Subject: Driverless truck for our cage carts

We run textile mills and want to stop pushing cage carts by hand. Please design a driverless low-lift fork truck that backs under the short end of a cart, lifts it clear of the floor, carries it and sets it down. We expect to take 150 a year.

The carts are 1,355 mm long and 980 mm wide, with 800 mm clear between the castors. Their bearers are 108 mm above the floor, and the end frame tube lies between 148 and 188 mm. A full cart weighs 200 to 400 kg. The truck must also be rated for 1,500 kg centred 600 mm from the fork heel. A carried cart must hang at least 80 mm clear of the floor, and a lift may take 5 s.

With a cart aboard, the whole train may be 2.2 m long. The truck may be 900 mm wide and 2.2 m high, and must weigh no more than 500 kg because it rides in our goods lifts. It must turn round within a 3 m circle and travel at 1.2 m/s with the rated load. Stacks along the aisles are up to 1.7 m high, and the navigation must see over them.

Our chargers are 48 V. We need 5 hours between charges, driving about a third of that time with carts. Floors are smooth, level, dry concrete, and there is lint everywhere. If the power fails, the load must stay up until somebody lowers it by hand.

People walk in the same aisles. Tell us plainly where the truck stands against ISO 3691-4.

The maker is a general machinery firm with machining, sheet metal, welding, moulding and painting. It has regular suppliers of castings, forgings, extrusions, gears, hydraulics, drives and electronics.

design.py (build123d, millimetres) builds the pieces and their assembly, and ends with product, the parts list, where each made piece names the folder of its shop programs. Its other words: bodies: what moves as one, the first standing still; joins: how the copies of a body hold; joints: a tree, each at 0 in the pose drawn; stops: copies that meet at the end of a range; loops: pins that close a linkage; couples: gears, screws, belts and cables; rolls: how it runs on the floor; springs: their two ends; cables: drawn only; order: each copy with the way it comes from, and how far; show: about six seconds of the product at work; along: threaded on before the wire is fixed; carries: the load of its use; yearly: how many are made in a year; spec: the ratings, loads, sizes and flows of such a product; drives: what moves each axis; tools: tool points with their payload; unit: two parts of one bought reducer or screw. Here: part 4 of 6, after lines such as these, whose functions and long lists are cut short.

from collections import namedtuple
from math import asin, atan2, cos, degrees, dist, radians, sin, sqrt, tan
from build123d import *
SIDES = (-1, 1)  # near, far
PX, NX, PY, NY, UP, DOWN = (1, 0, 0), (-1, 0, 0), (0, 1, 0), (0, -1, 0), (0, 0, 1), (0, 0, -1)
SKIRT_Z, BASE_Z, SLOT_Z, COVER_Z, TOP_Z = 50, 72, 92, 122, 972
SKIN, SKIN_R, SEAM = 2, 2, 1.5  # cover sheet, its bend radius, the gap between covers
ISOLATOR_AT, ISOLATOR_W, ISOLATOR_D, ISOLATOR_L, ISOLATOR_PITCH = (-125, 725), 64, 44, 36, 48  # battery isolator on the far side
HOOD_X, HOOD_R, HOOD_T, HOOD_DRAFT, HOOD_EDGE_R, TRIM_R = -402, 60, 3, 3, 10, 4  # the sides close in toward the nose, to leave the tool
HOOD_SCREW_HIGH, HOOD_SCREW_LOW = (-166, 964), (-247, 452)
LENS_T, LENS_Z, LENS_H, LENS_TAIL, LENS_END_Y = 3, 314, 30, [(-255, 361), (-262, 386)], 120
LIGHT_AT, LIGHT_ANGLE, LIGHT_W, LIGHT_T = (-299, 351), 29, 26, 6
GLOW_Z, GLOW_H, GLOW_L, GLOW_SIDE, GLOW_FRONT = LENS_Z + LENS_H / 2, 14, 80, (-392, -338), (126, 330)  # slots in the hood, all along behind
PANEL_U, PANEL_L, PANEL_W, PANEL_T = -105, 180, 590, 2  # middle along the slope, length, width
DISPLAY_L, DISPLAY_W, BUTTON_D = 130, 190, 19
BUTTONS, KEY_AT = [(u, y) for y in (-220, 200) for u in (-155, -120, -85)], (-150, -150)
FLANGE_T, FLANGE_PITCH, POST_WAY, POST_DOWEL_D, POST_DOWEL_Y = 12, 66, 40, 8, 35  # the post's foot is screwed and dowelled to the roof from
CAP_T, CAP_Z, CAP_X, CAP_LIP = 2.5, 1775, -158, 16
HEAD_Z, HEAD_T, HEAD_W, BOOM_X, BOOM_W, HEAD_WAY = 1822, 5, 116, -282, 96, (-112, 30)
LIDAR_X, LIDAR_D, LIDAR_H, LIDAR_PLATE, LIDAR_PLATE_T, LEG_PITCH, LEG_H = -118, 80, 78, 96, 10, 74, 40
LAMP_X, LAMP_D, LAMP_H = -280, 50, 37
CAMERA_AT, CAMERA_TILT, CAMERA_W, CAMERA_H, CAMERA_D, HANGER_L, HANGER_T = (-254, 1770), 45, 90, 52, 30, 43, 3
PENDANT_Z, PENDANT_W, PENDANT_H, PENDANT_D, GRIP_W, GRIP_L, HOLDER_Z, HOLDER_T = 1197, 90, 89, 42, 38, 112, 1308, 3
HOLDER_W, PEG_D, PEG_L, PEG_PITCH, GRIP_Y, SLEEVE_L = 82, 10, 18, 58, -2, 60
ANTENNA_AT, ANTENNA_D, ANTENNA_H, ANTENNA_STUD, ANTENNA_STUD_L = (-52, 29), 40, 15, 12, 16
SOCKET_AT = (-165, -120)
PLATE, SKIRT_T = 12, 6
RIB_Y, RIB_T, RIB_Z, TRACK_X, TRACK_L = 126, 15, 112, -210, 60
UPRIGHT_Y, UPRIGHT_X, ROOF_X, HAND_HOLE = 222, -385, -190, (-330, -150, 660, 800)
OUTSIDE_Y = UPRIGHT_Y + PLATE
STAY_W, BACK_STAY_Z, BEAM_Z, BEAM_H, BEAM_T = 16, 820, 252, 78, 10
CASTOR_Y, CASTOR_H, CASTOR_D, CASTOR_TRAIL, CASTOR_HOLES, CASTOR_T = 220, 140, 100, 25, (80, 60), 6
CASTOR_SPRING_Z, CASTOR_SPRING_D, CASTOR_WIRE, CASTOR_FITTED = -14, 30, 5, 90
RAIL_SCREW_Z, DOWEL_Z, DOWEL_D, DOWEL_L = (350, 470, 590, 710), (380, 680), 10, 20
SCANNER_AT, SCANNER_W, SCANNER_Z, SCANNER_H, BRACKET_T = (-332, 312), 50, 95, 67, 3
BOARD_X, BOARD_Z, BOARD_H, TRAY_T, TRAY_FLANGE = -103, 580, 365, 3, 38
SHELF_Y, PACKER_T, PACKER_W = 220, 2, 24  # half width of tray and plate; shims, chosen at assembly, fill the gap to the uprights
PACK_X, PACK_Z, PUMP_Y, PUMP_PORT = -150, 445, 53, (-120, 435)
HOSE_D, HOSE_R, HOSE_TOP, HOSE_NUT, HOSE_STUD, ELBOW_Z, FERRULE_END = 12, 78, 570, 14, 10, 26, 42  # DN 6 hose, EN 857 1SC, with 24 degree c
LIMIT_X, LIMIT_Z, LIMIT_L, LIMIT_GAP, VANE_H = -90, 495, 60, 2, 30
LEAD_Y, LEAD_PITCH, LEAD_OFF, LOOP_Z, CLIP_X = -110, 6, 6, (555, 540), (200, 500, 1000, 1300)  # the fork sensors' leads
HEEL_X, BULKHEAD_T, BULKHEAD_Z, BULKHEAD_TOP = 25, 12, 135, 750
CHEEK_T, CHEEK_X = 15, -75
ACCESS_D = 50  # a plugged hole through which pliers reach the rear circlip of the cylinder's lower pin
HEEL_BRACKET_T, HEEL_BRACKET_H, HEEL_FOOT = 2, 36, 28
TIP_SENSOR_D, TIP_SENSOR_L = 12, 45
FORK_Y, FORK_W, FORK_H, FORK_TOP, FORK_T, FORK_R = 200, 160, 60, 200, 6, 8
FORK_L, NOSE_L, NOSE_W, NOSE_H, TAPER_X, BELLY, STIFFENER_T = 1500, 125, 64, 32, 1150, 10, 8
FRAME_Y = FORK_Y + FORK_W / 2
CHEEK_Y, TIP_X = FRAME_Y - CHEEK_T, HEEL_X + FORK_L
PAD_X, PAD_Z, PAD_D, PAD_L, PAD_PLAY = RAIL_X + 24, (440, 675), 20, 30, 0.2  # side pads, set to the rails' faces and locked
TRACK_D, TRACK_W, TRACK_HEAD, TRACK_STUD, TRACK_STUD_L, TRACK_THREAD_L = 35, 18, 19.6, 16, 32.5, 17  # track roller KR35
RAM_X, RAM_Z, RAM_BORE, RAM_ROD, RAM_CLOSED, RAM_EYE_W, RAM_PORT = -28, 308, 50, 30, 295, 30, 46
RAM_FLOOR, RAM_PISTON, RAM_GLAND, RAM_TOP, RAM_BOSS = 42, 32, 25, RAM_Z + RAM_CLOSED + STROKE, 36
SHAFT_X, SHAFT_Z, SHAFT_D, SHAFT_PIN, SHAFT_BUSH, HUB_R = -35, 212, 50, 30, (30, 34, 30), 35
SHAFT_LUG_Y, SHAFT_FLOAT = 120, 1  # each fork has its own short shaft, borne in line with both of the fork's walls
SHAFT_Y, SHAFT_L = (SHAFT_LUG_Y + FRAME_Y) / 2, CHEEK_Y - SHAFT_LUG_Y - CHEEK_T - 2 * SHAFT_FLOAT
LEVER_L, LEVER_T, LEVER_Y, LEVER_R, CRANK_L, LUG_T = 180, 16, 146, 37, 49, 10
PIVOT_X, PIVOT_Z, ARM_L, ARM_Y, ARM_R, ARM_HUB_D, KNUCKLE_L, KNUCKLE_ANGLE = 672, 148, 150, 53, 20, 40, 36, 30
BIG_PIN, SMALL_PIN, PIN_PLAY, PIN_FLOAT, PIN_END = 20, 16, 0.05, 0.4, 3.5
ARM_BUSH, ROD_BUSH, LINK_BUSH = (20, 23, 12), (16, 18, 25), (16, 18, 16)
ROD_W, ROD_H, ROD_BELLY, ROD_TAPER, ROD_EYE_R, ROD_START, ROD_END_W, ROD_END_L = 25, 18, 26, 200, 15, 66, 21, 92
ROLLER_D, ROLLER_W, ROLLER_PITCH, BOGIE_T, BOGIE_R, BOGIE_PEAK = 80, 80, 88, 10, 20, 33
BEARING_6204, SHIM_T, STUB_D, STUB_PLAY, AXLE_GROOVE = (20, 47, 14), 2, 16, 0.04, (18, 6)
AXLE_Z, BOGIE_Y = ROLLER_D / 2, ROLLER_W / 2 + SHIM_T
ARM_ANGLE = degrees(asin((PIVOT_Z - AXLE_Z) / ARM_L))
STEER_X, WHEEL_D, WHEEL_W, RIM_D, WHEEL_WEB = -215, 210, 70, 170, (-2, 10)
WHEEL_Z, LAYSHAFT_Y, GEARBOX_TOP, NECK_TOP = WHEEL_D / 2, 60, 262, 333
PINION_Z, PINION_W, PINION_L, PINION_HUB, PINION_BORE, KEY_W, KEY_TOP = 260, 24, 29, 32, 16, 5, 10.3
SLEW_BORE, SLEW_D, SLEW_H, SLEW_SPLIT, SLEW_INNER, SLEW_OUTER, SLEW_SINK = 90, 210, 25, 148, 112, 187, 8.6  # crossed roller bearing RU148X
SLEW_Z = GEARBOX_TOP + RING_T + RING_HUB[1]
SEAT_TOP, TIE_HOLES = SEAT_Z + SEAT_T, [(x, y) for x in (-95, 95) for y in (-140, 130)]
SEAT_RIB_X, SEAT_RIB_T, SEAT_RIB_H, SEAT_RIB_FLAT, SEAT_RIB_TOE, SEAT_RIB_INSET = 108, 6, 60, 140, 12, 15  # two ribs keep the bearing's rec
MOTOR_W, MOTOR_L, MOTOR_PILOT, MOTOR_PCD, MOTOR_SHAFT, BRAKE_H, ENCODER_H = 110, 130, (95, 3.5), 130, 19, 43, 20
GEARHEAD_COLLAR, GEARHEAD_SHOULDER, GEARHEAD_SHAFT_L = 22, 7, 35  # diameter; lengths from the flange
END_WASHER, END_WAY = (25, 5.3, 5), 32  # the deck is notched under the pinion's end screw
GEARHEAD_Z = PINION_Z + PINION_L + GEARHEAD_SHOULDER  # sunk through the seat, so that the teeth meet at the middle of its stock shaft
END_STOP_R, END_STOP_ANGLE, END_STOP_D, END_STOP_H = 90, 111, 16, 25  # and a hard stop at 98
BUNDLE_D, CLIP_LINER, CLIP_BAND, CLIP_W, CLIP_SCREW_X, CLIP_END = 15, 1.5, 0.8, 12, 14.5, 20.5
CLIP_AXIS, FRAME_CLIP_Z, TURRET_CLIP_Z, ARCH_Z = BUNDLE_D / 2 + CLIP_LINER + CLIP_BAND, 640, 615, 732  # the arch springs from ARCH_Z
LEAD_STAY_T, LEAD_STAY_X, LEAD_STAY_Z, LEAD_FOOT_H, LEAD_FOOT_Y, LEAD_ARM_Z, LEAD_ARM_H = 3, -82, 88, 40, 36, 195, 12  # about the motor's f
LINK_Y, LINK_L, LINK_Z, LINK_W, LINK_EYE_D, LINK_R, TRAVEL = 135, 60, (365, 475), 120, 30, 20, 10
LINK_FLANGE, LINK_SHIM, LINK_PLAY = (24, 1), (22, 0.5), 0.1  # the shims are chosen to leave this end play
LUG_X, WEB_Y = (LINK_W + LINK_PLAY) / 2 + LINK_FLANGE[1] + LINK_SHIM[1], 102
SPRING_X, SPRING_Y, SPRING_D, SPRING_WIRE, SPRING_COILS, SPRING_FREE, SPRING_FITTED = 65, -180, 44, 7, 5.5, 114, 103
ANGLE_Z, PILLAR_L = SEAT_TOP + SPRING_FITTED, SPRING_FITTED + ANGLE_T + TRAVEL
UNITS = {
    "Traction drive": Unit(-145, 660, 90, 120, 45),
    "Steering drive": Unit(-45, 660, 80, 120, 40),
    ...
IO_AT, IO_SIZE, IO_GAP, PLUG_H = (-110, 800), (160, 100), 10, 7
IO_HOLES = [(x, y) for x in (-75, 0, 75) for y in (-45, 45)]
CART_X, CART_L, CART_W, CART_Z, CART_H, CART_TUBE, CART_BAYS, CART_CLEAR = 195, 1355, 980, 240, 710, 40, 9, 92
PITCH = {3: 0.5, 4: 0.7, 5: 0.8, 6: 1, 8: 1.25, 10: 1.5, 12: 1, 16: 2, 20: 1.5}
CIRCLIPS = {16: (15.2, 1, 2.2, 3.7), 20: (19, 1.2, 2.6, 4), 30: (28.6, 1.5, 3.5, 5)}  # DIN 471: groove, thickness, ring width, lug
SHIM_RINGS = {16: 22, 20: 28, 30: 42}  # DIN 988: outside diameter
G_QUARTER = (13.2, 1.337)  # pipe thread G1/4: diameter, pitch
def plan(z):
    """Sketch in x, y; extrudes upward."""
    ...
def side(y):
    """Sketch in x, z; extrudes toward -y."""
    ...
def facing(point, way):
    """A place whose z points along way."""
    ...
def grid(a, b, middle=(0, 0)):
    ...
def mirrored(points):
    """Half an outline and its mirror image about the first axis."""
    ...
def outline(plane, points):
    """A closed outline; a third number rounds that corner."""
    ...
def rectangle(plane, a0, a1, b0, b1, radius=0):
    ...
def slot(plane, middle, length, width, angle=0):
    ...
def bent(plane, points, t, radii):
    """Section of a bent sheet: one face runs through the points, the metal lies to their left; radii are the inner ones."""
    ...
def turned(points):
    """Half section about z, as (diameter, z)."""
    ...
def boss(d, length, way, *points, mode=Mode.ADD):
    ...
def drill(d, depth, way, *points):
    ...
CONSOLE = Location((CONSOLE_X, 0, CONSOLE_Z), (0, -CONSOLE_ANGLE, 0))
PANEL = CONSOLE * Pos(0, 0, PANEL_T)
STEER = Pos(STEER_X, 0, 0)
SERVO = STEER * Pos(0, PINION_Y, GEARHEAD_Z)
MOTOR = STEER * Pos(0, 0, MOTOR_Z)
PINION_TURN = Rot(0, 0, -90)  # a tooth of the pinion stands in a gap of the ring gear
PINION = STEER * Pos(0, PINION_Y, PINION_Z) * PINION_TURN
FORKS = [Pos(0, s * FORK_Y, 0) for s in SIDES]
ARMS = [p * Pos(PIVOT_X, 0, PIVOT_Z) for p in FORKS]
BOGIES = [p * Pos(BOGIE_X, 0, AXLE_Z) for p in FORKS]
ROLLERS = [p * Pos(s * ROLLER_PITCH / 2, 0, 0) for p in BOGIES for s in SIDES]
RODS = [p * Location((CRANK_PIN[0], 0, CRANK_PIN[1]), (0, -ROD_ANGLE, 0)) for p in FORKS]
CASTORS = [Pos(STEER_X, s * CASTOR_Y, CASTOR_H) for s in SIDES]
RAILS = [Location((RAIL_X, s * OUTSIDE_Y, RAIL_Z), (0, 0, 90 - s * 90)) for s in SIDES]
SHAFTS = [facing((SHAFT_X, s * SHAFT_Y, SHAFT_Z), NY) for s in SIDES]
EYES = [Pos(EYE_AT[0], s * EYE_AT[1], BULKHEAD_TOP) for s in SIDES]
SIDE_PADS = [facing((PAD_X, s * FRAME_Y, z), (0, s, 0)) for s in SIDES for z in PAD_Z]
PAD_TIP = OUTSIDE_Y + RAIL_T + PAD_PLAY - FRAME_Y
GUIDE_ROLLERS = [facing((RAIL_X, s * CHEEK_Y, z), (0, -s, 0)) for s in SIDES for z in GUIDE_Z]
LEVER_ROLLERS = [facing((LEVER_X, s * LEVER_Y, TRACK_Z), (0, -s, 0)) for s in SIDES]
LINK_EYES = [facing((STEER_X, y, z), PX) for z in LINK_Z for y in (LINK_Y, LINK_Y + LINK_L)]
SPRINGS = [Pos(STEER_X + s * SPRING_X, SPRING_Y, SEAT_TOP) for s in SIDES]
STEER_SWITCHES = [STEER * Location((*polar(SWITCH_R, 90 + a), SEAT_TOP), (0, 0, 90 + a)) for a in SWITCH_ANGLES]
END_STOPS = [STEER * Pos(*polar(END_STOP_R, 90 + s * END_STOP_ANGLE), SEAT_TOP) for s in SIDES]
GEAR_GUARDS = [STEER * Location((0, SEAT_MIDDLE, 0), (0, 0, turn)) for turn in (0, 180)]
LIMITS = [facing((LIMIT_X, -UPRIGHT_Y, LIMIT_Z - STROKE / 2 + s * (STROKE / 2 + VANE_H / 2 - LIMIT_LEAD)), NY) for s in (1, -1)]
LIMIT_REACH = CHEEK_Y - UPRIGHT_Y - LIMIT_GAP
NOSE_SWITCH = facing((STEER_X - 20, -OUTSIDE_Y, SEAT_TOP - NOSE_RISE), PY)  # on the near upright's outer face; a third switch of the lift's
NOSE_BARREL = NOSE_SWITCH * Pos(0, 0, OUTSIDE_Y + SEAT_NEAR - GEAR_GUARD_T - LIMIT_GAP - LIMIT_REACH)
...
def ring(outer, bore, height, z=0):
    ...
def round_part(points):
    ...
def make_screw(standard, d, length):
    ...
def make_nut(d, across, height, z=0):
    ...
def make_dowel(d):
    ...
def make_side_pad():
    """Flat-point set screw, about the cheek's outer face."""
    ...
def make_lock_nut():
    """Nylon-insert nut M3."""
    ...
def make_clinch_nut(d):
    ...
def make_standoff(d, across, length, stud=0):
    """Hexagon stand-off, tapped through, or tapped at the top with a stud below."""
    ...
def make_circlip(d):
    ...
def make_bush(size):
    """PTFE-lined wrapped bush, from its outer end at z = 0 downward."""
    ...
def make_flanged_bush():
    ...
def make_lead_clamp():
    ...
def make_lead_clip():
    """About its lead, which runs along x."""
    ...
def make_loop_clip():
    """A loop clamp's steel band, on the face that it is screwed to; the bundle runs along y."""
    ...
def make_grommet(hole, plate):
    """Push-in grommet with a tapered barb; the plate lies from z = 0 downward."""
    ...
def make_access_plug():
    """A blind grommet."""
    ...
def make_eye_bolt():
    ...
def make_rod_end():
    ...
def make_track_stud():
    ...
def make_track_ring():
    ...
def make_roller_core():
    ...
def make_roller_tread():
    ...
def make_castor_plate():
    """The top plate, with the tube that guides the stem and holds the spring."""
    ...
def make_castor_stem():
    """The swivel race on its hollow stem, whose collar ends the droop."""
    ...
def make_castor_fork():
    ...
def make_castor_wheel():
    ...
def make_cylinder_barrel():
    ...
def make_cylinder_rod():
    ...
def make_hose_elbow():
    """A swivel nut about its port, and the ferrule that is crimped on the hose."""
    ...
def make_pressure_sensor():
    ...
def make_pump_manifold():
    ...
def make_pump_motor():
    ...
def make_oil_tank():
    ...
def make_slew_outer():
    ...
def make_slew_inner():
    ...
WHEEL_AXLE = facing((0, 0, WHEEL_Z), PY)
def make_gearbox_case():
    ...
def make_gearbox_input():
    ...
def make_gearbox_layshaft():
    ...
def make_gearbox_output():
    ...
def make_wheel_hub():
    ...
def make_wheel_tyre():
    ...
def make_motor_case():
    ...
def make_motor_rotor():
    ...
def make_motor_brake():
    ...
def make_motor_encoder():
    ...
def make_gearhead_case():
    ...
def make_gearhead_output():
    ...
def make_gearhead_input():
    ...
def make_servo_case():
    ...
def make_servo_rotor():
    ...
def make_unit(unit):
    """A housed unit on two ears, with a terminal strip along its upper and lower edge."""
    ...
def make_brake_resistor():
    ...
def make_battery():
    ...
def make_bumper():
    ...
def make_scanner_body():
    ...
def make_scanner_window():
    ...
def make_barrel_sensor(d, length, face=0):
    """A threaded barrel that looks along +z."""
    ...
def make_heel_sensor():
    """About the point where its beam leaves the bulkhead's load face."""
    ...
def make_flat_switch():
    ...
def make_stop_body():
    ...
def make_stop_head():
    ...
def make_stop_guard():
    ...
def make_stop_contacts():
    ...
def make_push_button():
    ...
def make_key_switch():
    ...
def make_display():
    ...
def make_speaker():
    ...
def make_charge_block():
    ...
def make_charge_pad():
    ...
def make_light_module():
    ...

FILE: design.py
def make_light_strip():
    """As it is stuck inside the hood's near corner."""
    rear, nose = hood_plan(GLOW_SIDE[1] - 5, HOOD_T)
    with BuildPart() as strip:
        extrude(bent(plan(GLOW_Z), [(nose[0], -LENS_END_Y), nose, rear], LIGHT_T, HOOD_R - HOOD_T - LIGHT_T), LIGHT_W / 2, both=True)
    return strip.part


def make_isolator():
    half = ISOLATOR_W / 2
    with BuildPart() as switch:
        extrude(rectangle(plan(0), -half, half, -half, half, 5), 10)
        revolve(turned([(0, -ISOLATOR_L), (ISOLATOR_D, -ISOLATOR_L, 2), (ISOLATOR_D, 18, 2), (0, 18)]), Axis.Z)
        extrude(slot(plan(18), (0, 0), ISOLATOR_D + 10, 12), 14)
        sockets(ISOLATOR_SCREWS)
    return switch.part


def make_lidar_base():
    with BuildPart() as base:
        revolve(turned([(0, 0), (LIDAR_D, 0), (LIDAR_D, 33), (0, 33)]), Axis.Z)
        boss(14, 26, PX, (LIDAR_D / 2 - 4, 0, 9))  # M12 connector and its plug
        boss(11, 55, PX, (LIDAR_D / 2, 0, 9))
        sockets(LIDAR_SCREWS)
    return base.part


def make_lidar_window():
    return round_part([(0, 33), (LIDAR_D, 33), (LIDAR_D, LIDAR_H, 4), (0, LIDAR_H)])


def make_warning_lamp():
    with BuildPart() as lamp:
        revolve(turned([(0, 0), (LAMP_D, 0), (LAMP_D, 13), (LAMP_D - 2, 13), (LAMP_D - 2, 15), (LAMP_D, 15), (LAMP_D, LAMP_H, 4), (0, LAMP_H)]), Axis.Z)
        extrude(rectangle(plan(0), 0, 42, -17, 17, 4), 4)
        boss(9, 12, UP, *[(x, 0, LAMP_H) for x in (-15, -2, 12)])  # fixing posts and the lead's gland
        clearance(LAMP_SCREWS)
    return lamp.part


def make_antenna():
    stud = [(0, -ANTENNA_STUD_L), (ANTENNA_STUD, -ANTENNA_STUD_L), (ANTENNA_STUD, 0)]
    return round_part([*stud, (ANTENNA_D, 0), (ANTENNA_D, ANTENNA_H, 10), (0, ANTENNA_H)])  # on the head, clear of the body's steel and under the lidar's beam


def make_camera():
    with BuildPart() as camera:
        extrude(rectangle(side(0), -CAMERA_D / 2, CAMERA_D / 2, -CAMERA_H / 2, CAMERA_H / 2, 4), CAMERA_W / 2, both=True)
        drill(14, 2, PX, *[(-CAMERA_D / 2, y, 0) for y in (-28, 0, 28)])
        sockets(VISOR_SCREWS, TILT_SCREWS)
    return camera.part


PENDANT_KEYS = grid(34, 31, (0, 44))


def make_pendant_case():
    with BuildPart() as case:
        extrude(rectangle(side(PENDANT_D / 2), -PENDANT_W / 2, PENDANT_W / 2, 0, PENDANT_H, 6), PENDANT_D)
        extrude(rectangle(side(2 - PENDANT_D / 2), 5 - PENDANT_W / 2, PENDANT_W / 2 - 3, 12, PENDANT_H - 3, 3), 2, mode=Mode.SUBTRACT)
        extrude(rectangle(plan(-GRIP_L), -GRIP_W / 2, GRIP_W / 2, GRIP_Y - 15, GRIP_Y + 15, 7), GRIP_L)
        boss(PEG_D, PEG_L, DOWN, *[(s * PEG_PITCH / 2, GRIP_Y, 0) for s in SIDES])
        chamfer(case.edges().filter_by(GeomType.CIRCLE).filter_by_position(Axis.Z, -PEG_L - 1, 1 - PEG_L), 2)
    return case.part


def make_pendant_face():
    with BuildPart() as face:
        extrude(rectangle(side(2 - PENDANT_D / 2), 5 - PENDANT_W / 2, PENDANT_W / 2 - 3, 12, PENDANT_H - 3, 3), 2)
        x, z = PENDANT_KEYS[3]
        boss(16, 5, NY, (x, -PENDANT_D / 2, z))
    return face.part


def make_pendant_key():
    with BuildPart() as key:
        extrude(rectangle(side(-PENDANT_D / 2), -8, 8, -7, 7, 2), 5)
    return key.part


def make_pendant_sleeve():
    return round_part([(0, -SLEEVE_L), (12, -SLEEVE_L), (17, -12), (21, -12), (21, 0), (0, 0)])


def make_pendant_socket():
    return round_part([(0, -20), (20, -20), (20, 0), (28, 0), (28, 5), (22, 5), (22, 10), (26, 10), (26, 28), (23, 30), (20, 58), (12, 74), (0, 74)])


def make_cart():
    """The cage cart, about the middle of its underside."""
    x, y, w = CART_L / 2, CART_W / 2, CART_TUBE
    with BuildPart() as cart:
        for z in (0, CART_H - w):
            extrude(rectangle(plan(z), -x, x, -y, y), w)
            extrude(rectangle(plan(z), w - x, x - w, w - y, y - w), w, mode=Mode.SUBTRACT)
        with Locations((0, 0, CART_H / 2)), GridLocations(CART_L - w, CART_W - w, 2, 2):
            Box(w, w, CART_H)
        with Locations((0, 0, CART_H / 2)):
            with GridLocations((CART_L - w) / CART_BAYS, CART_W - w, CART_BAYS - 1, 2):
                Cylinder(10, CART_H - w)
            with GridLocations(CART_L - w, (CART_W - w) / 7, 2, 6):
                Cylinder(10, CART_H - w)
        with Locations((0, 0, w / 2)), GridLocations(0, (CART_W - w) / 7, 1, 6):
            Box(CART_L - w, 20, 20)
        with Locations(*[(at_x, 0, (FORK_TOP - CART_Z + 10) / 2) for at_x in (-500, 150, 480)]):
            Box(w, CART_W - 2 * w, CART_Z - FORK_TOP + 10)
        extrude(bent(plan(CART_H - 28), mirrored([(-x, 290), (-x - 75, 290)]), 22, 10), 22)  # handle
        wheel = CART_CLEAR + 55 - CART_Z
        for at_x, at_y in grid(CART_L - 120, CART_W - 70):
            extrude(outline(side(at_y + 24), [(at_x - 40, 0), (at_x + 40, 0), (at_x + 14, wheel - 14, 8), (at_x - 14, wheel - 14, 8)]), 48)
            boss(110, 34, PY, (at_x, at_y - 17, wheel))
    return cart.part


# ---------------------------------------------------------------- assembly

BEARINGS = ends([p * Rot(90, 0, 0) for p in ROLLERS], ROLLER_W / 2 - BEARING_6204[2])
CASTOR_AXLES = [p * Location((CASTOR_TRAIL, 0, CASTOR_D / 2 - CASTOR_H), (90, 0, 0)) for p in CASTORS]
CASTOR_SPRINGS = [p * Pos(0, 0, CASTOR_SPRING_Z) for p in CASTORS]
LOCK_NUTS = behind(SCREWS["Display screw"].seats, 5 + PANEL_T) + behind(SCREWS["Speaker screw"].seats, SKIN + 4)
CONTROLS = [PANEL * Pos(u, y, 0) for u, y in (*BUTTONS, KEY_AT)]
MOUNT_SHIMS = [Location(Plane((seat * Pos(0, 0, -PLATE - PACKER_T)).position, way, seat.z_axis.direction)) for screws, way in ((TRAY_SCREWS, UP), (PLATE_SCREWS, PX)) for seat in screws.seats]
CORNER_LIGHTS, CORNER_STRIPS = on_hood(-HOOD_T - LIGHT_T, LIGHT_T), [Pos(), flipped(GLOW_Z)]
CART = Pos(CART_X + CART_L / 2, 0, CART_Z)


def fitted(name):
    screws = SCREWS[name]
    screw = make_screw(*screws[:3])
    return [seat * screw for seat in screws.seats]


def placed(piece, places):
    return [place * piece for place in places]


def clips(name):
    d, grip, places = PINS[name]
    return placed(make_circlip(d), ends(places, grip / 2 + PIN_SHIMS[name] + PIN_FLOAT + 0.05))


def shims(name):
    d, grip, places = PINS[name]
    return placed(ring(SHIM_RINGS[d], d + 0.1, PIN_SHIMS[name]), ends(places, grip / 2))


def clinch_places(name):
    _, screws, before = CLINCHED[name]
    return behind(screws.seats, before + TRAY_T)


def clinched(name):
    return placed(make_clinch_nut(CLINCHED[name][1].d), clinch_places(name))


def grommets(name):
    hole, plate, places = GROMMETS[name]
    return placed(make_grommet(hole, plate), places)


if __name__ == "__main__":
    bearing_bore, bearing_d, bearing_w = BEARING_6204
    assembly = Compound(children=[
        make_base_plate(),  # Base plate-1
        make_skirt(),  # Skirt-1
        make_well_wall(),  # Well wall-1
        make_deck(),  # Deck-1
        *placed(make_rib(), [Pos(0, y, 0) for y in (0, 2 * RIB_Y + RIB_T)]),  # Rib
        *placed(make_castor_shelf(), [Pos(), flipped(CASTOR_H + PLATE / 2)]),  # Castor shelf
        *placed(make_upright(), [Pos(0, y, 0) for y in (0, UPRIGHT_Y + OUTSIDE_Y)]),  # Upright
        *placed(make_cross_beam(), [Pos(RAM_X + x, 0, 0) for x in (-(RAM_EYE_W + 1) / 2 - BEAM_T, (RAM_EYE_W + 1) / 2)]),  # Cross beam
        *placed(make_frame_lug(), [Pos(STEER_X + x, 0, 0) for x in (-LUG_X - PLATE, LUG_X)]),  # Frame lug
        *placed(make_hood_stay(), [Pos(), flipped(HOOD_SCREW_LOW[1])]),  # Hood stay
        *placed(make_back_stay(), [Pos(), flipped(BACK_STAY_Z)]),  # Back stay
        make_roof(),  # Roof-1
        *placed(make_guide_rail(), RAILS),  # Guide rail
        *placed(make_dowel(DOWEL_D), DOWELS),  # Rail dowel
        make_bumper(),  # Bumper-1
        *placed(make_castor_plate(), CASTORS),  # Castor plate
        *placed(make_castor_stem(), CASTORS),  # Castor stem
        *placed(ring(CASTOR_SPRING_D, CASTOR_SPRING_D - 2 * CASTOR_WIRE, CASTOR_FITTED), CASTOR_SPRINGS),  # Castor spring
        *placed(make_castor_fork(), CASTORS),  # Castor fork
        *placed(make_castor_wheel(), CASTOR_AXLES),  # Castor wheel
        make_bulkhead(),  # Bulkhead-1
        *placed(make_cheek(), [Pos(0, y, 0) for y in (0, CHEEK_Y + FRAME_Y)]),  # Cheek
        *placed(make_cylinder_lug(), pairs([Pos()], (RAM_EYE_W + 1) / 2, BEAM_T)),  # Cylinder lug
        *placed(make_shaft_lug(), pairs([Pos()], SHAFT_LUG_Y, CHEEK_T)),  # Shaft lug
        make_heel_rib(),  # Heel rib-1
        make_slit_shield(),  # Slit shield-1
        facing((HEEL_X, 0, RAM_Z), PX) * make_access_plug(),  # Access plug-1
        *placed(make_fork(), FORKS),  # Fork
        *placed(make_fork_stiffener(), pairs(FORKS, FORK_W / 2 - FORK_T - STIFFENER_T, STIFFENER_T)),  # Fork stiffener
        *placed(make_fork_nose(), FORKS),  # Fork nose
        *placed(make_eye_block(), EYES),  # Eye block
        *placed(make_eye_bolt(), EYES),  # Eye bolt
        *placed(make_side_pad(), SIDE_PADS),  # Side pad
        *placed(make_nut(PAD_D, 30, 10), SIDE_PADS),  # Pad nut
        *placed(make_track_stud(), GUIDE_ROLLERS + LEVER_ROLLERS),  # Track roller stud
        *placed(make_track_ring(), GUIDE_ROLLERS + LEVER_ROLLERS),  # Track roller
        *placed(ring(30, 17, STUD_WASHER_T), behind(GUIDE_ROLLERS, CHEEK_T)),  # Stud washer
        *placed(make_nut(TRACK_STUD, 24, 14.8), behind(GUIDE_ROLLERS, CHEEK_T + STUD_WASHER_T) + behind(LEVER_ROLLERS, LEVER_T)),  # Stud nut
        RAM * make_cylinder_barrel(),  # Cylinder barrel-1
        Pos(RAM_X, 0, RAM_TOP) * make_cylinder_rod(),  # Cylinder rod-1
        GAUGE_PORT * make_pressure_sensor(),  # Pressure sensor-1
        *placed(make_hose_elbow(), PORTS),  # Hose elbow
        PACK * make_pump_manifold(),  # Pump manifold-1
        PACK * Pos(0, PUMP_Y, 0) * make_pump_motor(),  # Pump motor-1
        PACK * Pos(0, PUMP_Y, 0) * make_oil_tank(),  # Oil tank-1
        *placed(make_cross_shaft(), SHAFTS),  # Cross shaft
        *placed(make_lever(), pairs([Pos(SHAFT_X, 0, SHAFT_Z)], LEVER_Y, LEVER_T)),  # Lever
        *placed(make_crank(), pairs([p * Pos(SHAFT_X, 0, SHAFT_Z) for p in FORKS], (ROD_END_W + 1) / 2, LUG_T)),  # Crank
        *placed(make_bush(SHAFT_BUSH), ends(SHAFTS, SHAFT_L / 2)),  # Shaft bush
        *placed(make_push_rod(), RODS),  # Push rod
        *placed(make_rod_end(), RODS),  # Rod end
        *placed(make_nut(16, 24, 8), [p * Location((ROD_START - 8, 0, 0), (0, 90, 90)) for p in RODS]),  # Jam nut
        *placed(make_bush(ROD_BUSH), [p * Pos(0, 0, ROD_W / 2) for p in PINS["Knuckle pin"][2]]),  # Rod bush
        *placed(make_arm_hub(), PINS["Arm pin"][2]),  # Arm hub
        *placed(make_arm_cheek(), pairs([p * Rot(0, ARM_ANGLE, 0) for p in ARMS], ARM_Y, PLATE)),  # Arm cheek
        *placed(make_knuckle(), pairs([p * Rot(0, KNUCKLE_ANGLE, 0) for p in ARMS], (ROD_W + 1) / 2, LUG_T)),  # Knuckle
        *placed(make_bush(ARM_BUSH), ends([p * Rot(90, 0, 0) for pair in zip(ARMS, BOGIES) for p in pair], ARM_Y + PLATE)),  # Arm bush
        *placed(make_bogie_plate(), [p * Rot(0, 0, turn) for p in BOGIES for turn in (0, 180)]),  # Bogie plate
        *placed(make_bogie_stub(), ends([p * Rot(90, 0, 0) for p in BOGIES], BOGIE_Y + BOGIE_T)),  # Bogie stub
        *placed(make_roller_axle(), [p * Rot(90, 0, 0) for p in ROLLERS]),  # Roller axle
        *placed(make_roller_core(), [p * Rot(90, 0, 0) for p in ROLLERS]),  # Roller core
        *placed(make_roller_tread(), [p * Rot(90, 0, 0) for p in ROLLERS]),  # Roller tread
        *placed(ring(28.6, bearing_bore, bearing_w), BEARINGS),  # Roller bearing inner
        *placed(ring(bearing_d, 28.7, bearing_w), BEARINGS),  # Roller bearing outer
        *placed(ring(28, BIG_PIN + 0.1, SHIM_T, bearing_w), BEARINGS),  # Shim
        *placed(make_shaft_pin(), SHAFTS),  # Shaft pin
        *placed(make_arm_pin(), PINS["Arm pin"][2]),  # Arm pin
        *placed(make_knuckle_pin(), PINS["Knuckle pin"][2]),  # Knuckle pin
        *placed(make_crank_pin(), PINS["Crank pin"][2]),  # Crank pin
        *placed(make_cylinder_pin(), PINS["Cylinder pin"][2]),  # Cylinder pin
        *placed(make_link_pin(), PINS["Link pin"][2]),  # Link pin
        *clips("Shaft pin"),  # Shaft circlip
        *clips("Arm pin"),  # Arm circlip
        *clips("Knuckle pin"),  # Knuckle circlip
        *clips("Crank pin"),  # Crank circlip
        *clips("Cylinder pin"),  # Cylinder circlip
        *clips("Link pin"),  # Link circlip
        *shims("Shaft pin"),  # Shaft pin shim
        *shims("Arm pin"),  # Arm pin shim
        *shims("Knuckle pin"),  # Knuckle pin shim
        *shims("Crank pin"),  # Crank pin shim
        *shims("Cylinder pin"),  # Cylinder pin shim
        *shims("Link pin"),  # Link pin shim
        STEER * make_drive_seat(),  # Drive seat-1
        *placed(make_seat_lug(), [Pos(STEER_X + x, 0, 0) for x in (-LUG_X - PLATE, LUG_X)]),  # Seat lug
        STEER * make_seat_web(),  # Seat web-1
        *placed(make_seat_rib(), [Pos(STEER_X + x, 0, SEAT_TOP) for x in (-SEAT_RIB_X - SEAT_RIB_T, SEAT_RIB_X)]),  # Seat rib
        STEER * make_gearhead_mount(),  # Gearhead mount-1
        *placed(ring(END_STOP_D, 10.5, END_STOP_H), END_STOPS),  # Steering stop
        *placed(make_gear_guard(), GEAR_GUARDS),  # Gear guard
        *placed(make_flat_switch(), STEER_SWITCHES),  # Steering switch
        *placed(make_link_eye(), LINK_EYES),  # Link eye
        *placed(make_link_web(), [Pos(STEER_X, LINK_Y + LINK_L / 2, z) for z in LINK_Z]),  # Link web
        *placed(make_flanged_bush(), ends(LINK_EYES, LINK_W / 2)),  # Link bush
        *placed(ring(LINK_SHIM[0], SMALL_PIN + 0.1, LINK_SHIM[1]), ends(LINK_EYES, LINK_W / 2 + LINK_FLANGE[1])),  # Link shim
        *placed(make_suspension_spring(), SPRINGS),  # Suspension spring
        *placed(make_spring_pillar(), SPRINGS),  # Spring pillar
        *placed(make_spring_bracket(), [p * Pos(0, 0, SPRING_FITTED) for p in SPRINGS]),  # Spring bracket
        *placed(ring(30, 10.5, LARGE_WASHER_T, PILLAR_L), SPRINGS),  # Pillar washer
        STEER * make_slew_outer(),  # Slewing outer ring-1
        STEER * make_slew_inner(),  # Slewing inner ring-1
        STEER * make_ring_gear(),  # Ring gear-1
        PINION * make_pinion(),  # Pinion-1
        PINION * ring(*END_WASHER, -END_WASHER[2]),  # Pinion washer-1
        SERVO * make_gearhead_case(),  # Gearhead case-1
        SERVO * PINION_TURN * make_gearhead_output(),  # Gearhead output-1
        SERVO * make_gearhead_input(),  # Gearhead input-1
        SERVO * make_servo_case(),  # Steering motor-1
        SERVO * make_servo_rotor(),  # Steering rotor-1
        STEER * make_gearbox_case(),  # Gearbox case-1
        STEER * make_gearbox_input(),  # Gearbox input-1
        STEER * Pos(0, LAYSHAFT_Y, 0) * make_gearbox_layshaft(),  # Gearbox layshaft-1
        STEER * make_gearbox_output(),  # Gearbox output-1
        STEER * make_wheel_hub(),  # Drive wheel hub-1
        STEER * WHEEL_AXLE * make_wheel_tyre(),  # Drive tyre-1
        STEER * make_motor_adapter(),  # Motor adapter-1
        STEER * Pos(*ADAPTER_DOWEL, NECK_TOP - DOWEL_L / 2) * make_dowel(DOWEL_D),  # Adapter dowel-1
        MOTOR * make_motor_case(),  # Traction motor-1
        MOTOR * ring(98, 58, MOTOR_L - 48, 24),  # Traction stator-1
        MOTOR * make_motor_rotor(),  # Traction rotor-1
        MOTOR * make_motor_brake(),  # Traction brake-1
        MOTOR * make_motor_encoder(),  # Traction encoder-1
        MOTOR * make_lead_stay(),  # Lead stay-1
        *placed(make_loop_clip(), LOOP_CLIPS),  # Loop clip
        *placed(ring(BUNDLE_D + 2 * CLIP_LINER, BUNDLE_D, CLIP_W, -CLIP_W / 2), [p * facing((0, 0, CLIP_AXIS), PY) for p in LOOP_CLIPS]),  # Loop clip liner
        make_battery_tray(),  # Battery tray-1
        BATTERY_SEAT * make_battery(),  # Battery-1
        make_electronics_plate(),  # Electronics plate-1
        *placed(make_mount_shim(), MOUNT_SHIMS),  # Mount shim
        *clinched("Tray nut"),  # Tray nut
        *clinched("Battery nut"),  # Battery nut
        *clinched("Plate nut"),  # Plate nut
        *clinched("Unit nut"),  # Unit nut
        *clinched("Clamp nut"),  # Clamp nut
        *placed(make_lead_clamp(), LEAD_CLAMPS),  # Lead clamp
        *placed(make_lead_clip(), [Pos(x, s * CLIP_Y, CLIP_Z) for s in SIDES for x in CLIP_X]),  # Lead clip
        MOUNT["Traction drive"] * make_unit(UNITS["Traction drive"]),  # Traction drive-1
        MOUNT["Steering drive"] * make_unit(UNITS["Steering drive"]),  # Steering drive-1
        MOUNT["Converter"] * make_unit(UNITS["Converter"]),  # Converter-1
        MOUNT["Main contactor"] * make_unit(UNITS["Main contactor"]),  # Main contactor-1
        MOUNT["Precharge resistor"] * make_unit(UNITS["Precharge resistor"]),  # Precharge resistor-1
        MOUNT["Pump contactor"] * make_unit(UNITS["Pump contactor"]),  # Pump contactor-1
        MOUNT["Safety controller"] * make_unit(UNITS["Safety controller"]),  # Safety controller-1
        MOUNT["Fuse block"] * make_unit(UNITS["Fuse block"]),  # Fuse block-1
        MOUNT["Computer"] * make_unit(UNITS["Computer"]),  # Computer-1
        MOUNT["Network switch"] * make_unit(UNITS["Network switch"]),  # Network switch-1
        MOUNT["Wireless client"] * make_unit(UNITS["Wireless client"]),  # Wireless client-1
        RESISTOR * make_brake_resistor(),  # Brake resistor-1
        IO_BOARD * make_io_board(),  # IO board-1
        *placed(make_standoff(3, 5.5, IO_GAP, 5), [IO_BOARD * Pos(x, y, -IO_GAP) for x, y in IO_HOLES]),  # IO standoff
        *placed(make_scanner_bracket(), SCANNERS),  # Scanner bracket
        *placed(make_scanner_body(), SCANNERS),  # Scanner
        *placed(make_scanner_window(), SCANNERS),  # Scanner window
        *placed(make_barrel_sensor(12, LIMIT_L, LIMIT_REACH), [*LIMITS, NOSE_BARREL]),  # Lift switch
        *placed(make_nut(12, 18, 6), behind([*LIMITS, NOSE_SWITCH], 0)),  # Switch nut
        *placed(make_barrel_sensor(TIP_SENSOR_D, TIP_SENSOR_L), TIP_SENSORS),  # Fork sensor
        *placed(make_nut(TIP_SENSOR_D, 18, 6), behind(TIP_SENSORS, FORK_T)),  # Sensor nut
        *placed(make_heel_bracket(), HEEL_SENSORS),  # Heel bracket
        *placed(make_heel_sensor(), HEEL_SENSORS),  # Heel sensor
        make_near_cover(),  # Near cover-1
        make_far_cover(),  # Far cover-1
        make_top_cover(),  # Top cover-1
        make_back_cover(),  # Back cover-1
        make_hood(),  # Hood-1
        *placed(ring(*HOOD_SLEEVE, HOOD_T, -HOOD_T), HOOD_SEATS),  # Hood sleeve
        *placed(ring(18, 6.4, HOOD_WASHER_T), HOOD_SEATS),  # Hood washer
        *placed(make_grille(), on_hood(-HOOD_T - SKIN, SKIN)),  # Grille
        *placed(make_reflector(), on_hood(0, SKIN)),  # Reflector
        make_near_lens(),  # Near lens-1
        make_far_lens(),  # Far lens-1
        *placed(make_light_module(), CORNER_LIGHTS),  # Corner light
        *placed(make_light_strip(), CORNER_STRIPS),  # Corner strip
        CONSOLE * make_console_panel(),  # Console panel-1
        *placed(make_panel_backing(), [CONSOLE * Pos(0, y, 0) for y in (0, -2 * PANEL_SCREWS.seats[0].position.Y)]),  # Panel backing
        *placed(make_lock_nut(), LOCK_NUTS),  # Lock nut
        PANEL * make_display(),  # Display-1
        *placed(make_push_button(), CONTROLS[:-1]),  # Push button
        CONTROLS[-1] * make_key_switch(),  # Key switch-1
        *placed(make_nut(BUTTON_D, 22, 3, -PANEL_T - 3), CONTROLS),  # Button nut
        *placed(make_stop_guard(), STOPS),  # Stop guard

        *placed(make_stop_body(), STOPS),  # Stop body
        *placed(make_stop_head(), STOPS),  # Stop head
        *placed(ring(29, 22, 6, -SKIN - 6), STOPS),  # Stop nut
        *placed(make_stop_contacts(), STOPS),  # Stop contacts
        SPEAKER * make_speaker(),  # Loudspeaker-1
        CHARGER * make_charge_block(),  # Charge block-1
        *placed(make_charge_pad(), [CHARGER * Pos(s * 26, 0, 0) for s in SIDES]),  # Charge pad
        ISOLATOR * make_isolator(),  # Battery isolator-1
        Pos(*SOCKET_AT, TOP_Z) * make_pendant_socket(),  # Pendant socket-1
        make_post_flange(),  # Post flange-1
        *placed(make_dowel(POST_DOWEL_D), POST_DOWELS),  # Post dowel
        make_post(),  # Post-1
        *placed(make_post_lens(), STRIPS),  # Post lens
        *placed(make_light_board(), LIGHT_BOARDS),  # Light board
        *placed(make_light_bracket(), LIGHT_BRACKETS),  # Light bracket
        make_head_cap(),  # Head cap-1
        make_head_plate(),  # Head plate-1
        *placed(make_standoff(5, 8, LEG_H, HEAD_T), [Pos(p) for p in LEGS]),  # Lidar leg
        LIDAR * make_lidar_plate(),  # Lidar plate-1
        LIDAR * make_lidar_base(),  # Lidar-1
        LIDAR * make_lidar_window(),  # Lidar window-1
        LAMP * make_warning_lamp(),  # Warning lamp-1
        ANTENNA * make_antenna(),  # Antenna-1
        behind([ANTENNA], HEAD_T + CAP_T)[0] * make_nut(ANTENNA_STUD, 18, 6),  # Antenna nut-1
        make_camera_hanger(),  # Camera hanger-1
        CAMERA * make_camera(),  # Camera-1
        CAMERA * make_camera_visor(),  # Camera visor-1
        make_pendant_holder(),  # Pendant holder-1
        PENDANT * make_pendant_case(),  # Pendant-1
        PENDANT * make_pendant_face(),  # Pendant face-1
        PENDANT * Pos(0, GRIP_Y, -GRIP_L) * make_pendant_sleeve(),  # Pendant sleeve-1
        *placed(make_pendant_key(), [PENDANT * Pos(x, 0, z) for x, z in PENDANT_KEYS[::2]]),  # Pendant key
        PENDANT * facing((PENDANT_KEYS[1][0], -PENDANT_D / 2, PENDANT_KEYS[1][1]), NY) * round_part([(0, 0), (16, 0), (16, 5), (24, 5), (24, 13, 4), (0, 13)]),  # Pendant stop-1
        *grommets("Deck grommet"),  # Deck grommet
        *grommets("Roof grommet"),  # Roof grommet
        *grommets("Camera grommet"),  # Camera grommet
        *grommets("Head grommet"),  # Head grommet
        *fitted("Bumper screw"),  # Bumper screw
        *fitted("Rail screw"),  # Rail screw
        *fitted("Spring bracket screw"),  # Spring bracket screw
        *fitted("Pillar screw"),  # Pillar screw
        *fitted("Tray screw"),  # Tray screw
        *fitted("Plate screw"),  # Plate screw
        *fitted("Front cover screw"),  # Front cover screw
        *fitted("Side cover screw"),  # Side cover screw
        *fitted("Back cover screw"),  # Back cover screw
        *fitted("Top cover screw"),  # Top cover screw
        *fitted("Hood screw"),  # Hood screw
        *fitted("Post screw"),  # Post screw
        *fitted("Strip screw"),  # Strip screw
        *fitted("Cap screw"),  # Cap screw
        *fitted("Holder screw"),  # Holder screw
        *fitted("Hanger screw"),  # Hanger screw
        *fitted("Castor screw"),  # Castor screw
        *fitted("Isolator screw"),  # Isolator screw
        *fitted("Axle set screw"),  # Axle set screw
        *fitted("Outer ring screw"),  # Outer ring screw
        *fitted("Inner ring screw"),  # Inner ring screw
        *fitted("Adapter screw"),  # Adapter screw
        *fitted("Wheel screw"),  # Wheel screw
        *fitted("Motor screw"),  # Motor screw
        *fitted("Gearhead screw"),  # Gearhead screw
        *fitted("Steering motor screw"),  # Steering motor screw
        *fitted("Pinion screw"),  # Pinion screw
        *fitted("Switch screw"),  # Switch screw
        *fitted("Pack screw"),  # Pack screw
        *fitted("Pump screw"),  # Pump screw
        *fitted("Battery screw"),  # Battery screw
        *fitted("Scanner screw"),  # Scanner screw
        *fitted("Bracket screw"),  # Bracket screw
        *fitted("Speaker screw"),  # Speaker screw
        *fitted("Contact screw"),  # Contact screw
        *fitted("Panel screw"),  # Panel screw
        *fitted("Display screw"),  # Display screw
        *fitted("Light board screw"),  # Light board screw
        *fitted("Leg screw"),  # Leg screw
        *fitted("Lidar screw"),  # Lidar screw
        *fitted("Lamp screw"),  # Lamp screw
        *fitted("Visor screw"),  # Visor screw
        *fitted("Tilt screw"),  # Tilt screw
        *fitted("IO board screw"),  # IO board screw
        *fitted("End stop screw"),  # End stop screw
        *fitted("Guard screw"),  # Guard screw
        *fitted("Clamp screw"),  # Clamp screw
        *fitted("Shield screw"),  # Shield screw
        *fitted("Clip screw"),  # Clip screw
        *fitted("Lead stay screw"),  # Lead stay screw
        *fitted("Resistor screw"),  # Resistor screw
        *fitted("Sensor screw"),  # Sensor screw
        *fitted("Heel bracket screw"),  # Heel bracket screw
        *fitted("Unit screw"),  # Unit screw
        CART * make_cart(),  # Cart-1
    ])


# ---------------------------------------------------------------- product

WHITE, GREY, BLACK, ZINC = "#eceeee paint", "#4b4e52 paint", "#35373a paint", "zinc steel"
S235, S355, DC01, WEAR, ALLOY, AL5052 = "mild steel S235", "structural steel S355", "steel DC01", "wear steel 450 HB", "alloy steel 42CrMo4", "aluminium 5052-H32"
LIGHT, RED = "#5cf0a8 plastic", "#d22630 plastic"
MADE = {
    (S235, WHITE): ["Base plate", "Skirt", "Well wall", "Deck", "Castor shelf", "Upright", "Cross beam", "Frame lug", "Hood stay", "Back stay", "Roof"],
    (WEAR, WHITE): ["Rib"],
    (S235, GREY): ["Fork", "Fork stiffener", "Fork nose", "Post flange", "Post", "Head cap", "Head plate", "Slit shield"],
    (S355, GREY): ["Bulkhead", "Cheek", "Cylinder lug", "Shaft lug", "Heel rib", "Eye block", "Pendant holder"],
    (S355, BLACK): ["Cross shaft", "Lever", "Crank", "Push rod", "Arm hub", "Arm cheek", "Knuckle", "Bogie plate", "Bogie stub", "Drive seat", "Seat lug", "Seat web", "Seat rib", "Link eye", "Link web", "Gearhead mount"],
    (S355, ZINC): ["Spring bracket", "Spring pillar", "Motor adapter", "Panel backing"],
    (WEAR, "blackened steel"): ["Guide rail"],
    (ALLOY, ZINC): ["Roller axle", *PINS],
    (ALLOY, "blackened steel"): ["Ring gear", "Pinion"],
    ("spring steel", "#2a58a8 paint"): ["Suspension spring"],
    ("galvanised steel DX51D", ZINC): ["Battery tray", "Electronics plate", "Scanner bracket", "Gear guard", "Mount shim", "Light bracket", "Lead stay", "Heel bracket"],
    (DC01, WHITE): ["Near cover", "Far cover"],
    (DC01, GREY): ["Top cover", "Back cover"],
    (AL5052, BLACK): ["Grille", "Camera visor"],
    (AL5052, "aluminium"): ["Camera hanger", "Lidar plate"],
    ("stainless steel 304", "stainless steel"): ["Console panel"],
    ("ABS", "#3e4043 plastic"): ["Hood"],
    ("acrylic", LIGHT): ["Near lens", "Far lens", "Post lens"],
    ("acrylic", "#e8574d plastic"): ["Reflector"],
    ("FR4", "green"): ["IO board"],
    ("FR4", "white"): ["Light board"],
}


def thread(d, start, end, male=False, pitch=None):
    return {"male": male, "d": d, "pitch": pitch or PITCH[d], "from": list(start), "to": list(end)}


def tapped(screws, through):
    """A bought unit's threads for screws that first pass through so much."""
    return [thread(screws.d, (seat * Pos(0, 0, -through)).position, (seat * Pos(0, 0, -screws.length - 1.5)).position) for seat in screws.seats]


def axial(d, z0, z1, male=False, pitch=None):
    return [thread(d, (0, 0, z0), (0, 0, z1), male, pitch)]


def hose_stud(unit, port):
    return thread(HOSE_NUT, *[(unit.inverse() * port * Pos(0, 0, z)).position for z in (0, HOSE_STUD)], True, 1.5)


def bought(name, material, finish, grams, threads=None, **more):
    return {"bought": name, "material": material, "finish": finish, "grams": grams, **({"threads": threads} if threads else {}), **more}


CASTOR = "spring-loaded swivel castor, top plate 100 x 80, 100 x 34 polyurethane, 300 kg, 16 mm travel; its spring 45 N/mm, free length 96.5"
TRACK_ROLLER = "stud track roller KR35, 35 x 18, needle bearing, M16 x 1.5, 11 kN on the stud"
CYLINDER = "hydraulic cylinder 50/30 x 120, single acting, eye ends for 20 mm pins, hose-burst valve, 180 bar"
PUMP = "mini power pack manifold with gear pump 3.5 l/min, 110 bar, 120 bar relief, check valve, 24 V lowering valve with hand knob and flow limiter"
LOAD_ROLLER = "load roller 80 x 80, polyurethane on steel, for sealed 6204-2RS bearings"
SLEWING_RING = "bolted crossed roller bearing RU148X 90 x 210 x 25, sealed, static 76.8 kN"
GEARHEAD = "planetary gearbox 60 frame, 50:1, 50 N m, keyed shaft 16 x 28 with M5 end thread, 1.5 kN radial at mid-shaft, 3 kN static"
SERVO_MOTOR = "servo motor 48 V 200 W, 0.64 N m, 3000 rpm, safety-rated absolute encoder"
GEARBOX = "helical-bevel wheel gearbox 24:1, 200 N m, input pilot 40, taper bearings and lip seal"
DRIVE_WHEEL = "drive wheel 210 x 70, polyurethane on cast iron, 5 holes"
TRACTION_MOTOR = "servo motor 48 V 800 W, 2.55 N m, 3000 rpm, with 8 N m spring brake 24 V, its spring-return hand release and microswitch, and a safety-rated encoder"
LOOP_CLIP = "cushioned loop clamp for a 15 mm cable bundle, steel, screw M5"
SCANNER = "compact obstacle laser scanner 270 degrees, 24 V 4 W, stop, warning and ready outputs, inputs for 16 field sets"
STOP_BUTTON = "emergency stop switch, 22 mm hole, 38 mm mushroom, two opening contacts"
CHARGE_PLATE = "charging connector for a docking station, two poles, 60 V 50 A, brass inserts"
NAV_LIDAR = "navigation lidar 360 degrees, 24 V 8 W, Ethernet"
HAND_PENDANT = "hand control pendant 24 V, CAN, with stop button"
UNIT_NAMES = {
    "Traction drive": ("servo drive 48 V, 25 A, 60 A peak, CAN, safe torque off, with brake chopper 60 V 45 A", "black anodised aluminium", 900),
    "Steering drive": ("servo drive 48 V, 8 A, 20 A peak, CAN, safe torque off", "black anodised aluminium", 600),
    "Converter": ("DC converter 48 V to 24 V, 200 W", "aluminium", 500),
    "Main contactor": ("DC contactor 48 V 100 A, 24 V coil, with mirror contact", "black plastic", 450),
    "Precharge resistor": ("precharge resistor 47 ohm 50 W, in an aluminium case", "gold anodised aluminium", 45),
    "Pump contactor": ("DC contactor 48 V 80 A, 24 V coil, with mirror contact", "black plastic", 450),
    "Safety controller": ("safety controller 24 V 6 W, two channels, PL d, with speed monitor for two encoders, two-pole brake output, instant and delayed outputs and Ethernet", "yellow plastic", 500),
    "Fuse block": ("fuse block 58 V: 63 A slow for drives and pump, 5 A for the converter", "grey plastic", 300),
    "Computer": ("navigation computer 24 V 25 W, fanless, Ethernet, CAN with 120 ohm termination", "grey paint", 1200),
    "Network switch": ("Ethernet switch 24 V 3 W, 8 ports with 24 V power over Ethernet", "blue paint", 350),
    "Wireless client": ("wireless client 24 V 4 W", "white plastic", 200),
}
BOUGHT = {
    "Bumper": bought("safety contact edge 26 x 18 on aluminium rail, 8k2", "rubber EPDM", "#3c3c3e rubber", 900, tapped(BUMPER_SCREWS, SKIRT_T)),
    "Castor plate": bought(CASTOR, "steel", ZINC, 850),
    "Castor stem": bought(CASTOR, "steel", ZINC, 620),
    "Castor spring": bought(CASTOR, "spring steel", "blackened steel", 130),
    "Castor fork": bought(CASTOR, "steel", ZINC, 480),
    "Castor wheel": bought(CASTOR, "polyurethane on cast iron", "#b5482a plastic", 900),
    "Eye bolt": bought("eye bolt ISO 3266 M8", "steel", ZINC, 60, axial(8, 0, -13, True)),
    "Track roller stud": bought(TRACK_ROLLER, "bearing steel", "ground steel", 100, axial(TRACK_STUD, TRACK_THREAD_L - TRACK_STUD_L, -TRACK_STUD_L, True, 1.5)),
    "Track roller": bought(TRACK_ROLLER, "bearing steel", "ground steel", 70),
    "Stud washer": {"bought": "ISO7089 M16"},
    "Stud nut": {"bought": "ISO4032 M16x1.5"},
    "Side pad": bought("flat-point set screw ISO 4026 M20 x 1.5 x 30, brass", "brass", "brass", 68, axial(PAD_D, PAD_TIP + 2.5, PAD_TIP + PAD_L, True)),
    "Pad nut": {"bought": "ISO4035 M20x1.5"},
    **{name: {"bought": f"ISO2338 {d}x{DOWEL_L}"} for name, d in (("Rail dowel", DOWEL_D), ("Adapter dowel", DOWEL_D), ("Post dowel", POST_DOWEL_D))},
    "Cylinder barrel": bought(
        CYLINDER, "steel", "black paint", 2400,
        [hose_stud(RAM, PORTS[1]), thread(G_QUARTER[0], (0, -RAM_BOSS, RAM_PORT), (0, 9 - RAM_BOSS, RAM_PORT), pitch=G_QUARTER[1])],
    ),
    "Cylinder rod": bought(CYLINDER, "steel, hard chromed", "chrome", 1850),
    "Pressure sensor": bought("pressure sensor 0 to 250 bar, G1/4, 24 V, CAN with 120 ohm termination", "stainless steel", "stainless steel", 80, axial(G_QUARTER[0], 0, -8, True, G_QUARTER[1])),
    "Hose elbow": bought("crimped 90 degree hose fitting DN 6, swivel nut M14 x 1.5, 250 bar", "steel", ZINC, 70, axial(HOSE_NUT, 1, HOSE_STUD, False, 1.5)),
    "Pump manifold": bought(PUMP, "aluminium", "aluminium", 3200, [*tapped(PUMP_SCREWS, 6), hose_stud(PACK, PORTS[0])]),
    "Pump motor": bought("DC pump motor 48 V 800 W, 21 A, with thermal switch", "steel", "black paint", 4200),
    "Oil tank": bought("oil tank 0.8 l for a mini power pack, filled", "HDPE", "#e6e2cf plastic", 900),
    **{f"{name} bush": bought("wrapped bush {} x {} x {}".format(*size), "steel, lined with bronze and PTFE", "bronze", grams) for name, size, grams in (("Shaft", SHAFT_BUSH, 46), ("Rod", ROD_BUSH, 10), ("Arm", ARM_BUSH, 9))},
    "Link bush": bought("flanged composite bush 16 x 18 x 17, flange 24", "steel, lined with bronze and PTFE", "bronze", 9),
    "Link shim": bought("shim ring DIN 988 16 x 22 x 0.5", "steel", "steel", 1),
    "Rod end": bought("heavy rod end M16, male, long shank, bore 16, 45 kN", "steel", ZINC, 230, [thread(16, (28, 0, 0), (ROD_END_L, 0, 0), True)]),
    "Jam nut": {"bought": "ISO4035 M16"},
    "Roller core": bought(LOAD_ROLLER, "steel", "steel", 880),
    "Roller tread": bought(LOAD_ROLLER, "polyurethane", "#8d806a plastic", 210),
    "Roller bearing inner": {"bought": "BEARING 6204"},
    "Roller bearing outer": {"bought": "BEARING 6204"},  # inner and outer are one bearing, ordered sealed as 6204-2RS
    "Shim": bought("shim ring DIN 988 20 x 28 x 2", "steel", "steel", 5),
    **{name.replace("pin", "circlip"): bought(f"external circlip DIN 471 {d} x {CIRCLIPS[d][1]}", "spring steel", "blackened steel", max(1, d // 10), flexible=True) for name, (d, _, _) in PINS.items()},
    **{f"{name} shim": bought(f"pack of shim rings DIN 988 {d} x {SHIM_RINGS[d]}, {PIN_SHIMS[name]} thick", "steel", "steel", round(d * d * PIN_SHIMS[name] / 170, 1)) for name, (d, _, _) in PINS.items()},
    "Access plug": bought(f"push-in blind rubber grommet for a {ACCESS_D} mm hole, {BULKHEAD_T} mm panel", "rubber", "black rubber", 11, flexible=True),
    "Pinion washer": bought("shaft end washer {1} x {0} x {2}".format(*END_WASHER), "steel C45", ZINC, 18),
    "Steering stop": bought("steel spacer sleeve 16 x 10.5 x 25", "steel", ZINC, 22),
    "Steering switch": bought("inductive proximity switch, flat, 4 mm range, 24 V PNP", "pbt", "yellow plastic", 12),
    "Pillar washer": bought("large washer ISO 7093 M10", "steel", ZINC, 12),
    "Slewing outer ring": bought(SLEWING_RING, "bearing steel", "ground steel", 3000),
    "Slewing inner ring": bought(SLEWING_RING, "bearing steel", "ground steel", 1900),
    "Gearhead case": bought(GEARHEAD, "steel", "black paint", 750, tapped(STEERING_SCREWS, 7)),
    "Gearhead output": bought(GEARHEAD, "steel", "steel", 450, tapped(SHAFT_END_SCREWS, END_WASHER[2] + GEARHEAD_Z - GEARHEAD_SHAFT_L - PINION_Z)),
    "Gearhead input": bought(GEARHEAD, "steel", "steel", 45),
    "Steering motor": bought(SERVO_MOTOR, "aluminium", "black paint", 900),
    "Steering rotor": bought(SERVO_MOTOR, "steel", "steel", 300),
    "Gearbox case": bought(GEARBOX, "cast iron", "#2f5d8c paint", 11000, tapped(INNER_SCREWS, SLEW_Z + SLEW_H - SLEW_SINK - GEARBOX_TOP) + tapped(ADAPTER_SCREWS, 5)),
    "Gearbox input": bought(GEARBOX, "steel", "steel", 420),
    "Gearbox layshaft": bought(GEARBOX, "steel", "steel", 1100),
    "Gearbox output": bought(GEARBOX, "steel", "steel", 2200, tapped(WHEEL_SCREWS, WHEEL_WEB[1] - WHEEL_WEB[0])),
    "Drive wheel hub": bought(DRIVE_WHEEL, "cast iron", "steel", 3900),
    "Drive tyre": bought(DRIVE_WHEEL, "polyurethane", "#c0281e plastic", 980),
    "Traction motor": bought(TRACTION_MOTOR, "aluminium", "black paint", 1700, tapped(LEAD_STAY_SCREWS, LEAD_STAY_T)),
    "Traction stator": bought(TRACTION_MOTOR, "electrical steel and copper", "copper", 2400),
    "Traction rotor": bought(TRACTION_MOTOR, "steel", "steel", 1600),
    "Traction brake": bought(TRACTION_MOTOR, "steel", ZINC, 1500),
    "Traction encoder": bought(TRACTION_MOTOR, "aluminium", "black plastic", 200),
    "Loop clip": bought(LOOP_CLIP, "steel", ZINC, 6.6),
    "Loop clip liner": bought(LOOP_CLIP, "rubber EPDM", "black rubber", 1.6),
    "Brake resistor": bought("brake resistor 1.5 ohm 200 W, 10 kJ pulse, in an aluminium case 165 x 60 x 30", "aluminium", "aluminium", 480),
    "Battery": bought("lithium iron phosphate battery 48 V 34 Ah, 70 A, 120 A peak, with fuse, protection board, thermistors and a switched charge port", "steel case", "#27406b paint", 20000),
    **{name: bought(kind, "aluminium", finish, grams) for name, (kind, finish, grams) in UNIT_NAMES.items()},
    "IO standoff": bought("hexagon stand-off M3 x 10, male-female", "brass", "brass", 2, axial(3, 0, -5, True) + axial(3, IO_GAP, 2)),
    "Scanner": bought(SCANNER, "aluminium", "#8e9ba0 paint", 130, tapped(SCANNER_SCREWS, BRACKET_T)),
    "Scanner window": bought(SCANNER, "PC", "black plastic", 40),
    "Lift switch": bought("inductive proximity switch M12 x 1 x 60, 4 mm range, 24 V PNP", "brass", "nickel", 45, axial(12, LIMIT_REACH - LIMIT_L, LIMIT_REACH, True)),
    "Switch nut": {"bought": "ISO4035 M12x1"},
    "Lead clamp": bought("cable clamp for four 3 mm leads, two M4 holes", "pa6", "black plastic", 4),
    "Lead clip": bought("self-adhesive cable clip 3 mm", "pa6", "black plastic", 1),
    **{name: {"bought": f"CLINCH M{screws.d}"} for name, (_, screws, _) in CLINCHED.items()},
    "Fork sensor": bought("photoelectric sensor M12 x 1 x 45, 24 V PNP", "brass", "nickel", 30, axial(TIP_SENSOR_D, 0, -TIP_SENSOR_L, True)),
    "Sensor nut": {"bought": "ISO4035 M12x1"},
    "Heel sensor": bought("photoelectric block sensor 11 x 31 x 20, background suppression to 300 mm, 24 V PNP", "pbt", "black plastic", 12, tapped(SENSOR_SCREWS, HEEL_BRACKET_T)),
    "Hood sleeve": bought("steel spacer sleeve 10 x 6.2 x 3", "steel", ZINC, 1.1),
    "Hood washer": bought("large washer ISO 7093 M6", "stainless steel", "stainless steel", 3),
    "Corner light": bought("LED module 24 V 1.5 W, green, self-adhesive", "PC", "white plastic", 15),
    "Corner strip": bought("flexible LED strip 26 x 6 x 250, 24 V 2.5 W, green, self-adhesive", "PVC", "white plastic", 45),
    "Lock nut": {"bought": "ISO10511 M3"},
    "Display": bought("touch display 7 inch, 24 V 6 W, Ethernet", "glass and ABS", "black plastic", 650),
    "Push button": bought("lit metal push button 19 mm, 24 V", "stainless steel", "chrome", 25, axial(BUTTON_D, 0, -16, True, 1)),
    "Key switch": bought("key switch 19 mm, 60 V 5 A", "zinc", "black plastic", 45, axial(BUTTON_D, 0, -30, True, 1)),
    "Button nut": bought("panel nut M19 x 1", "brass", "nickel", 3, axial(BUTTON_D, -PANEL_T, -PANEL_T - 3, False, 1)),
    "Stop guard": bought("guard collar for 22 mm stop buttons", "pa6", "#f2b01e plastic", 18),
    "Stop body": bought(STOP_BUTTON, "pa6", "black plastic", 14, axial(22, -0.5, -13, True, 1.5)),
    "Stop head": bought(STOP_BUTTON, "pa6", RED, 14),
    "Stop nut": bought(STOP_BUTTON, "pa6", "grey plastic", 4, axial(22, -SKIN, -SKIN - 6, False, 1.5)),
    "Stop contacts": bought(STOP_BUTTON, "pa6", "grey plastic", 28),
    "Loudspeaker": bought("voice alarm loudspeaker 80 x 80, 24 V 5 W, with amplifier", "ABS", "black plastic", 190),
    "Charge block": bought(CHARGE_PLATE, "pa6", "black plastic", 150, tapped(CHARGE_SCREWS, SKIN)),
    "Charge pad": bought(CHARGE_PLATE, "copper", "copper", 45),
    "Battery isolator": bought("battery isolator switch 60 V 100 A, plate 64 x 64, lockable", "pa6", RED, 190, tapped(ISOLATOR_SCREWS, SKIN)),
    "Pendant socket": bought("circular connector M20, 8 poles, socket with its plug", "pa6", "black plastic", 70, axial(20, 0, -20, True)),
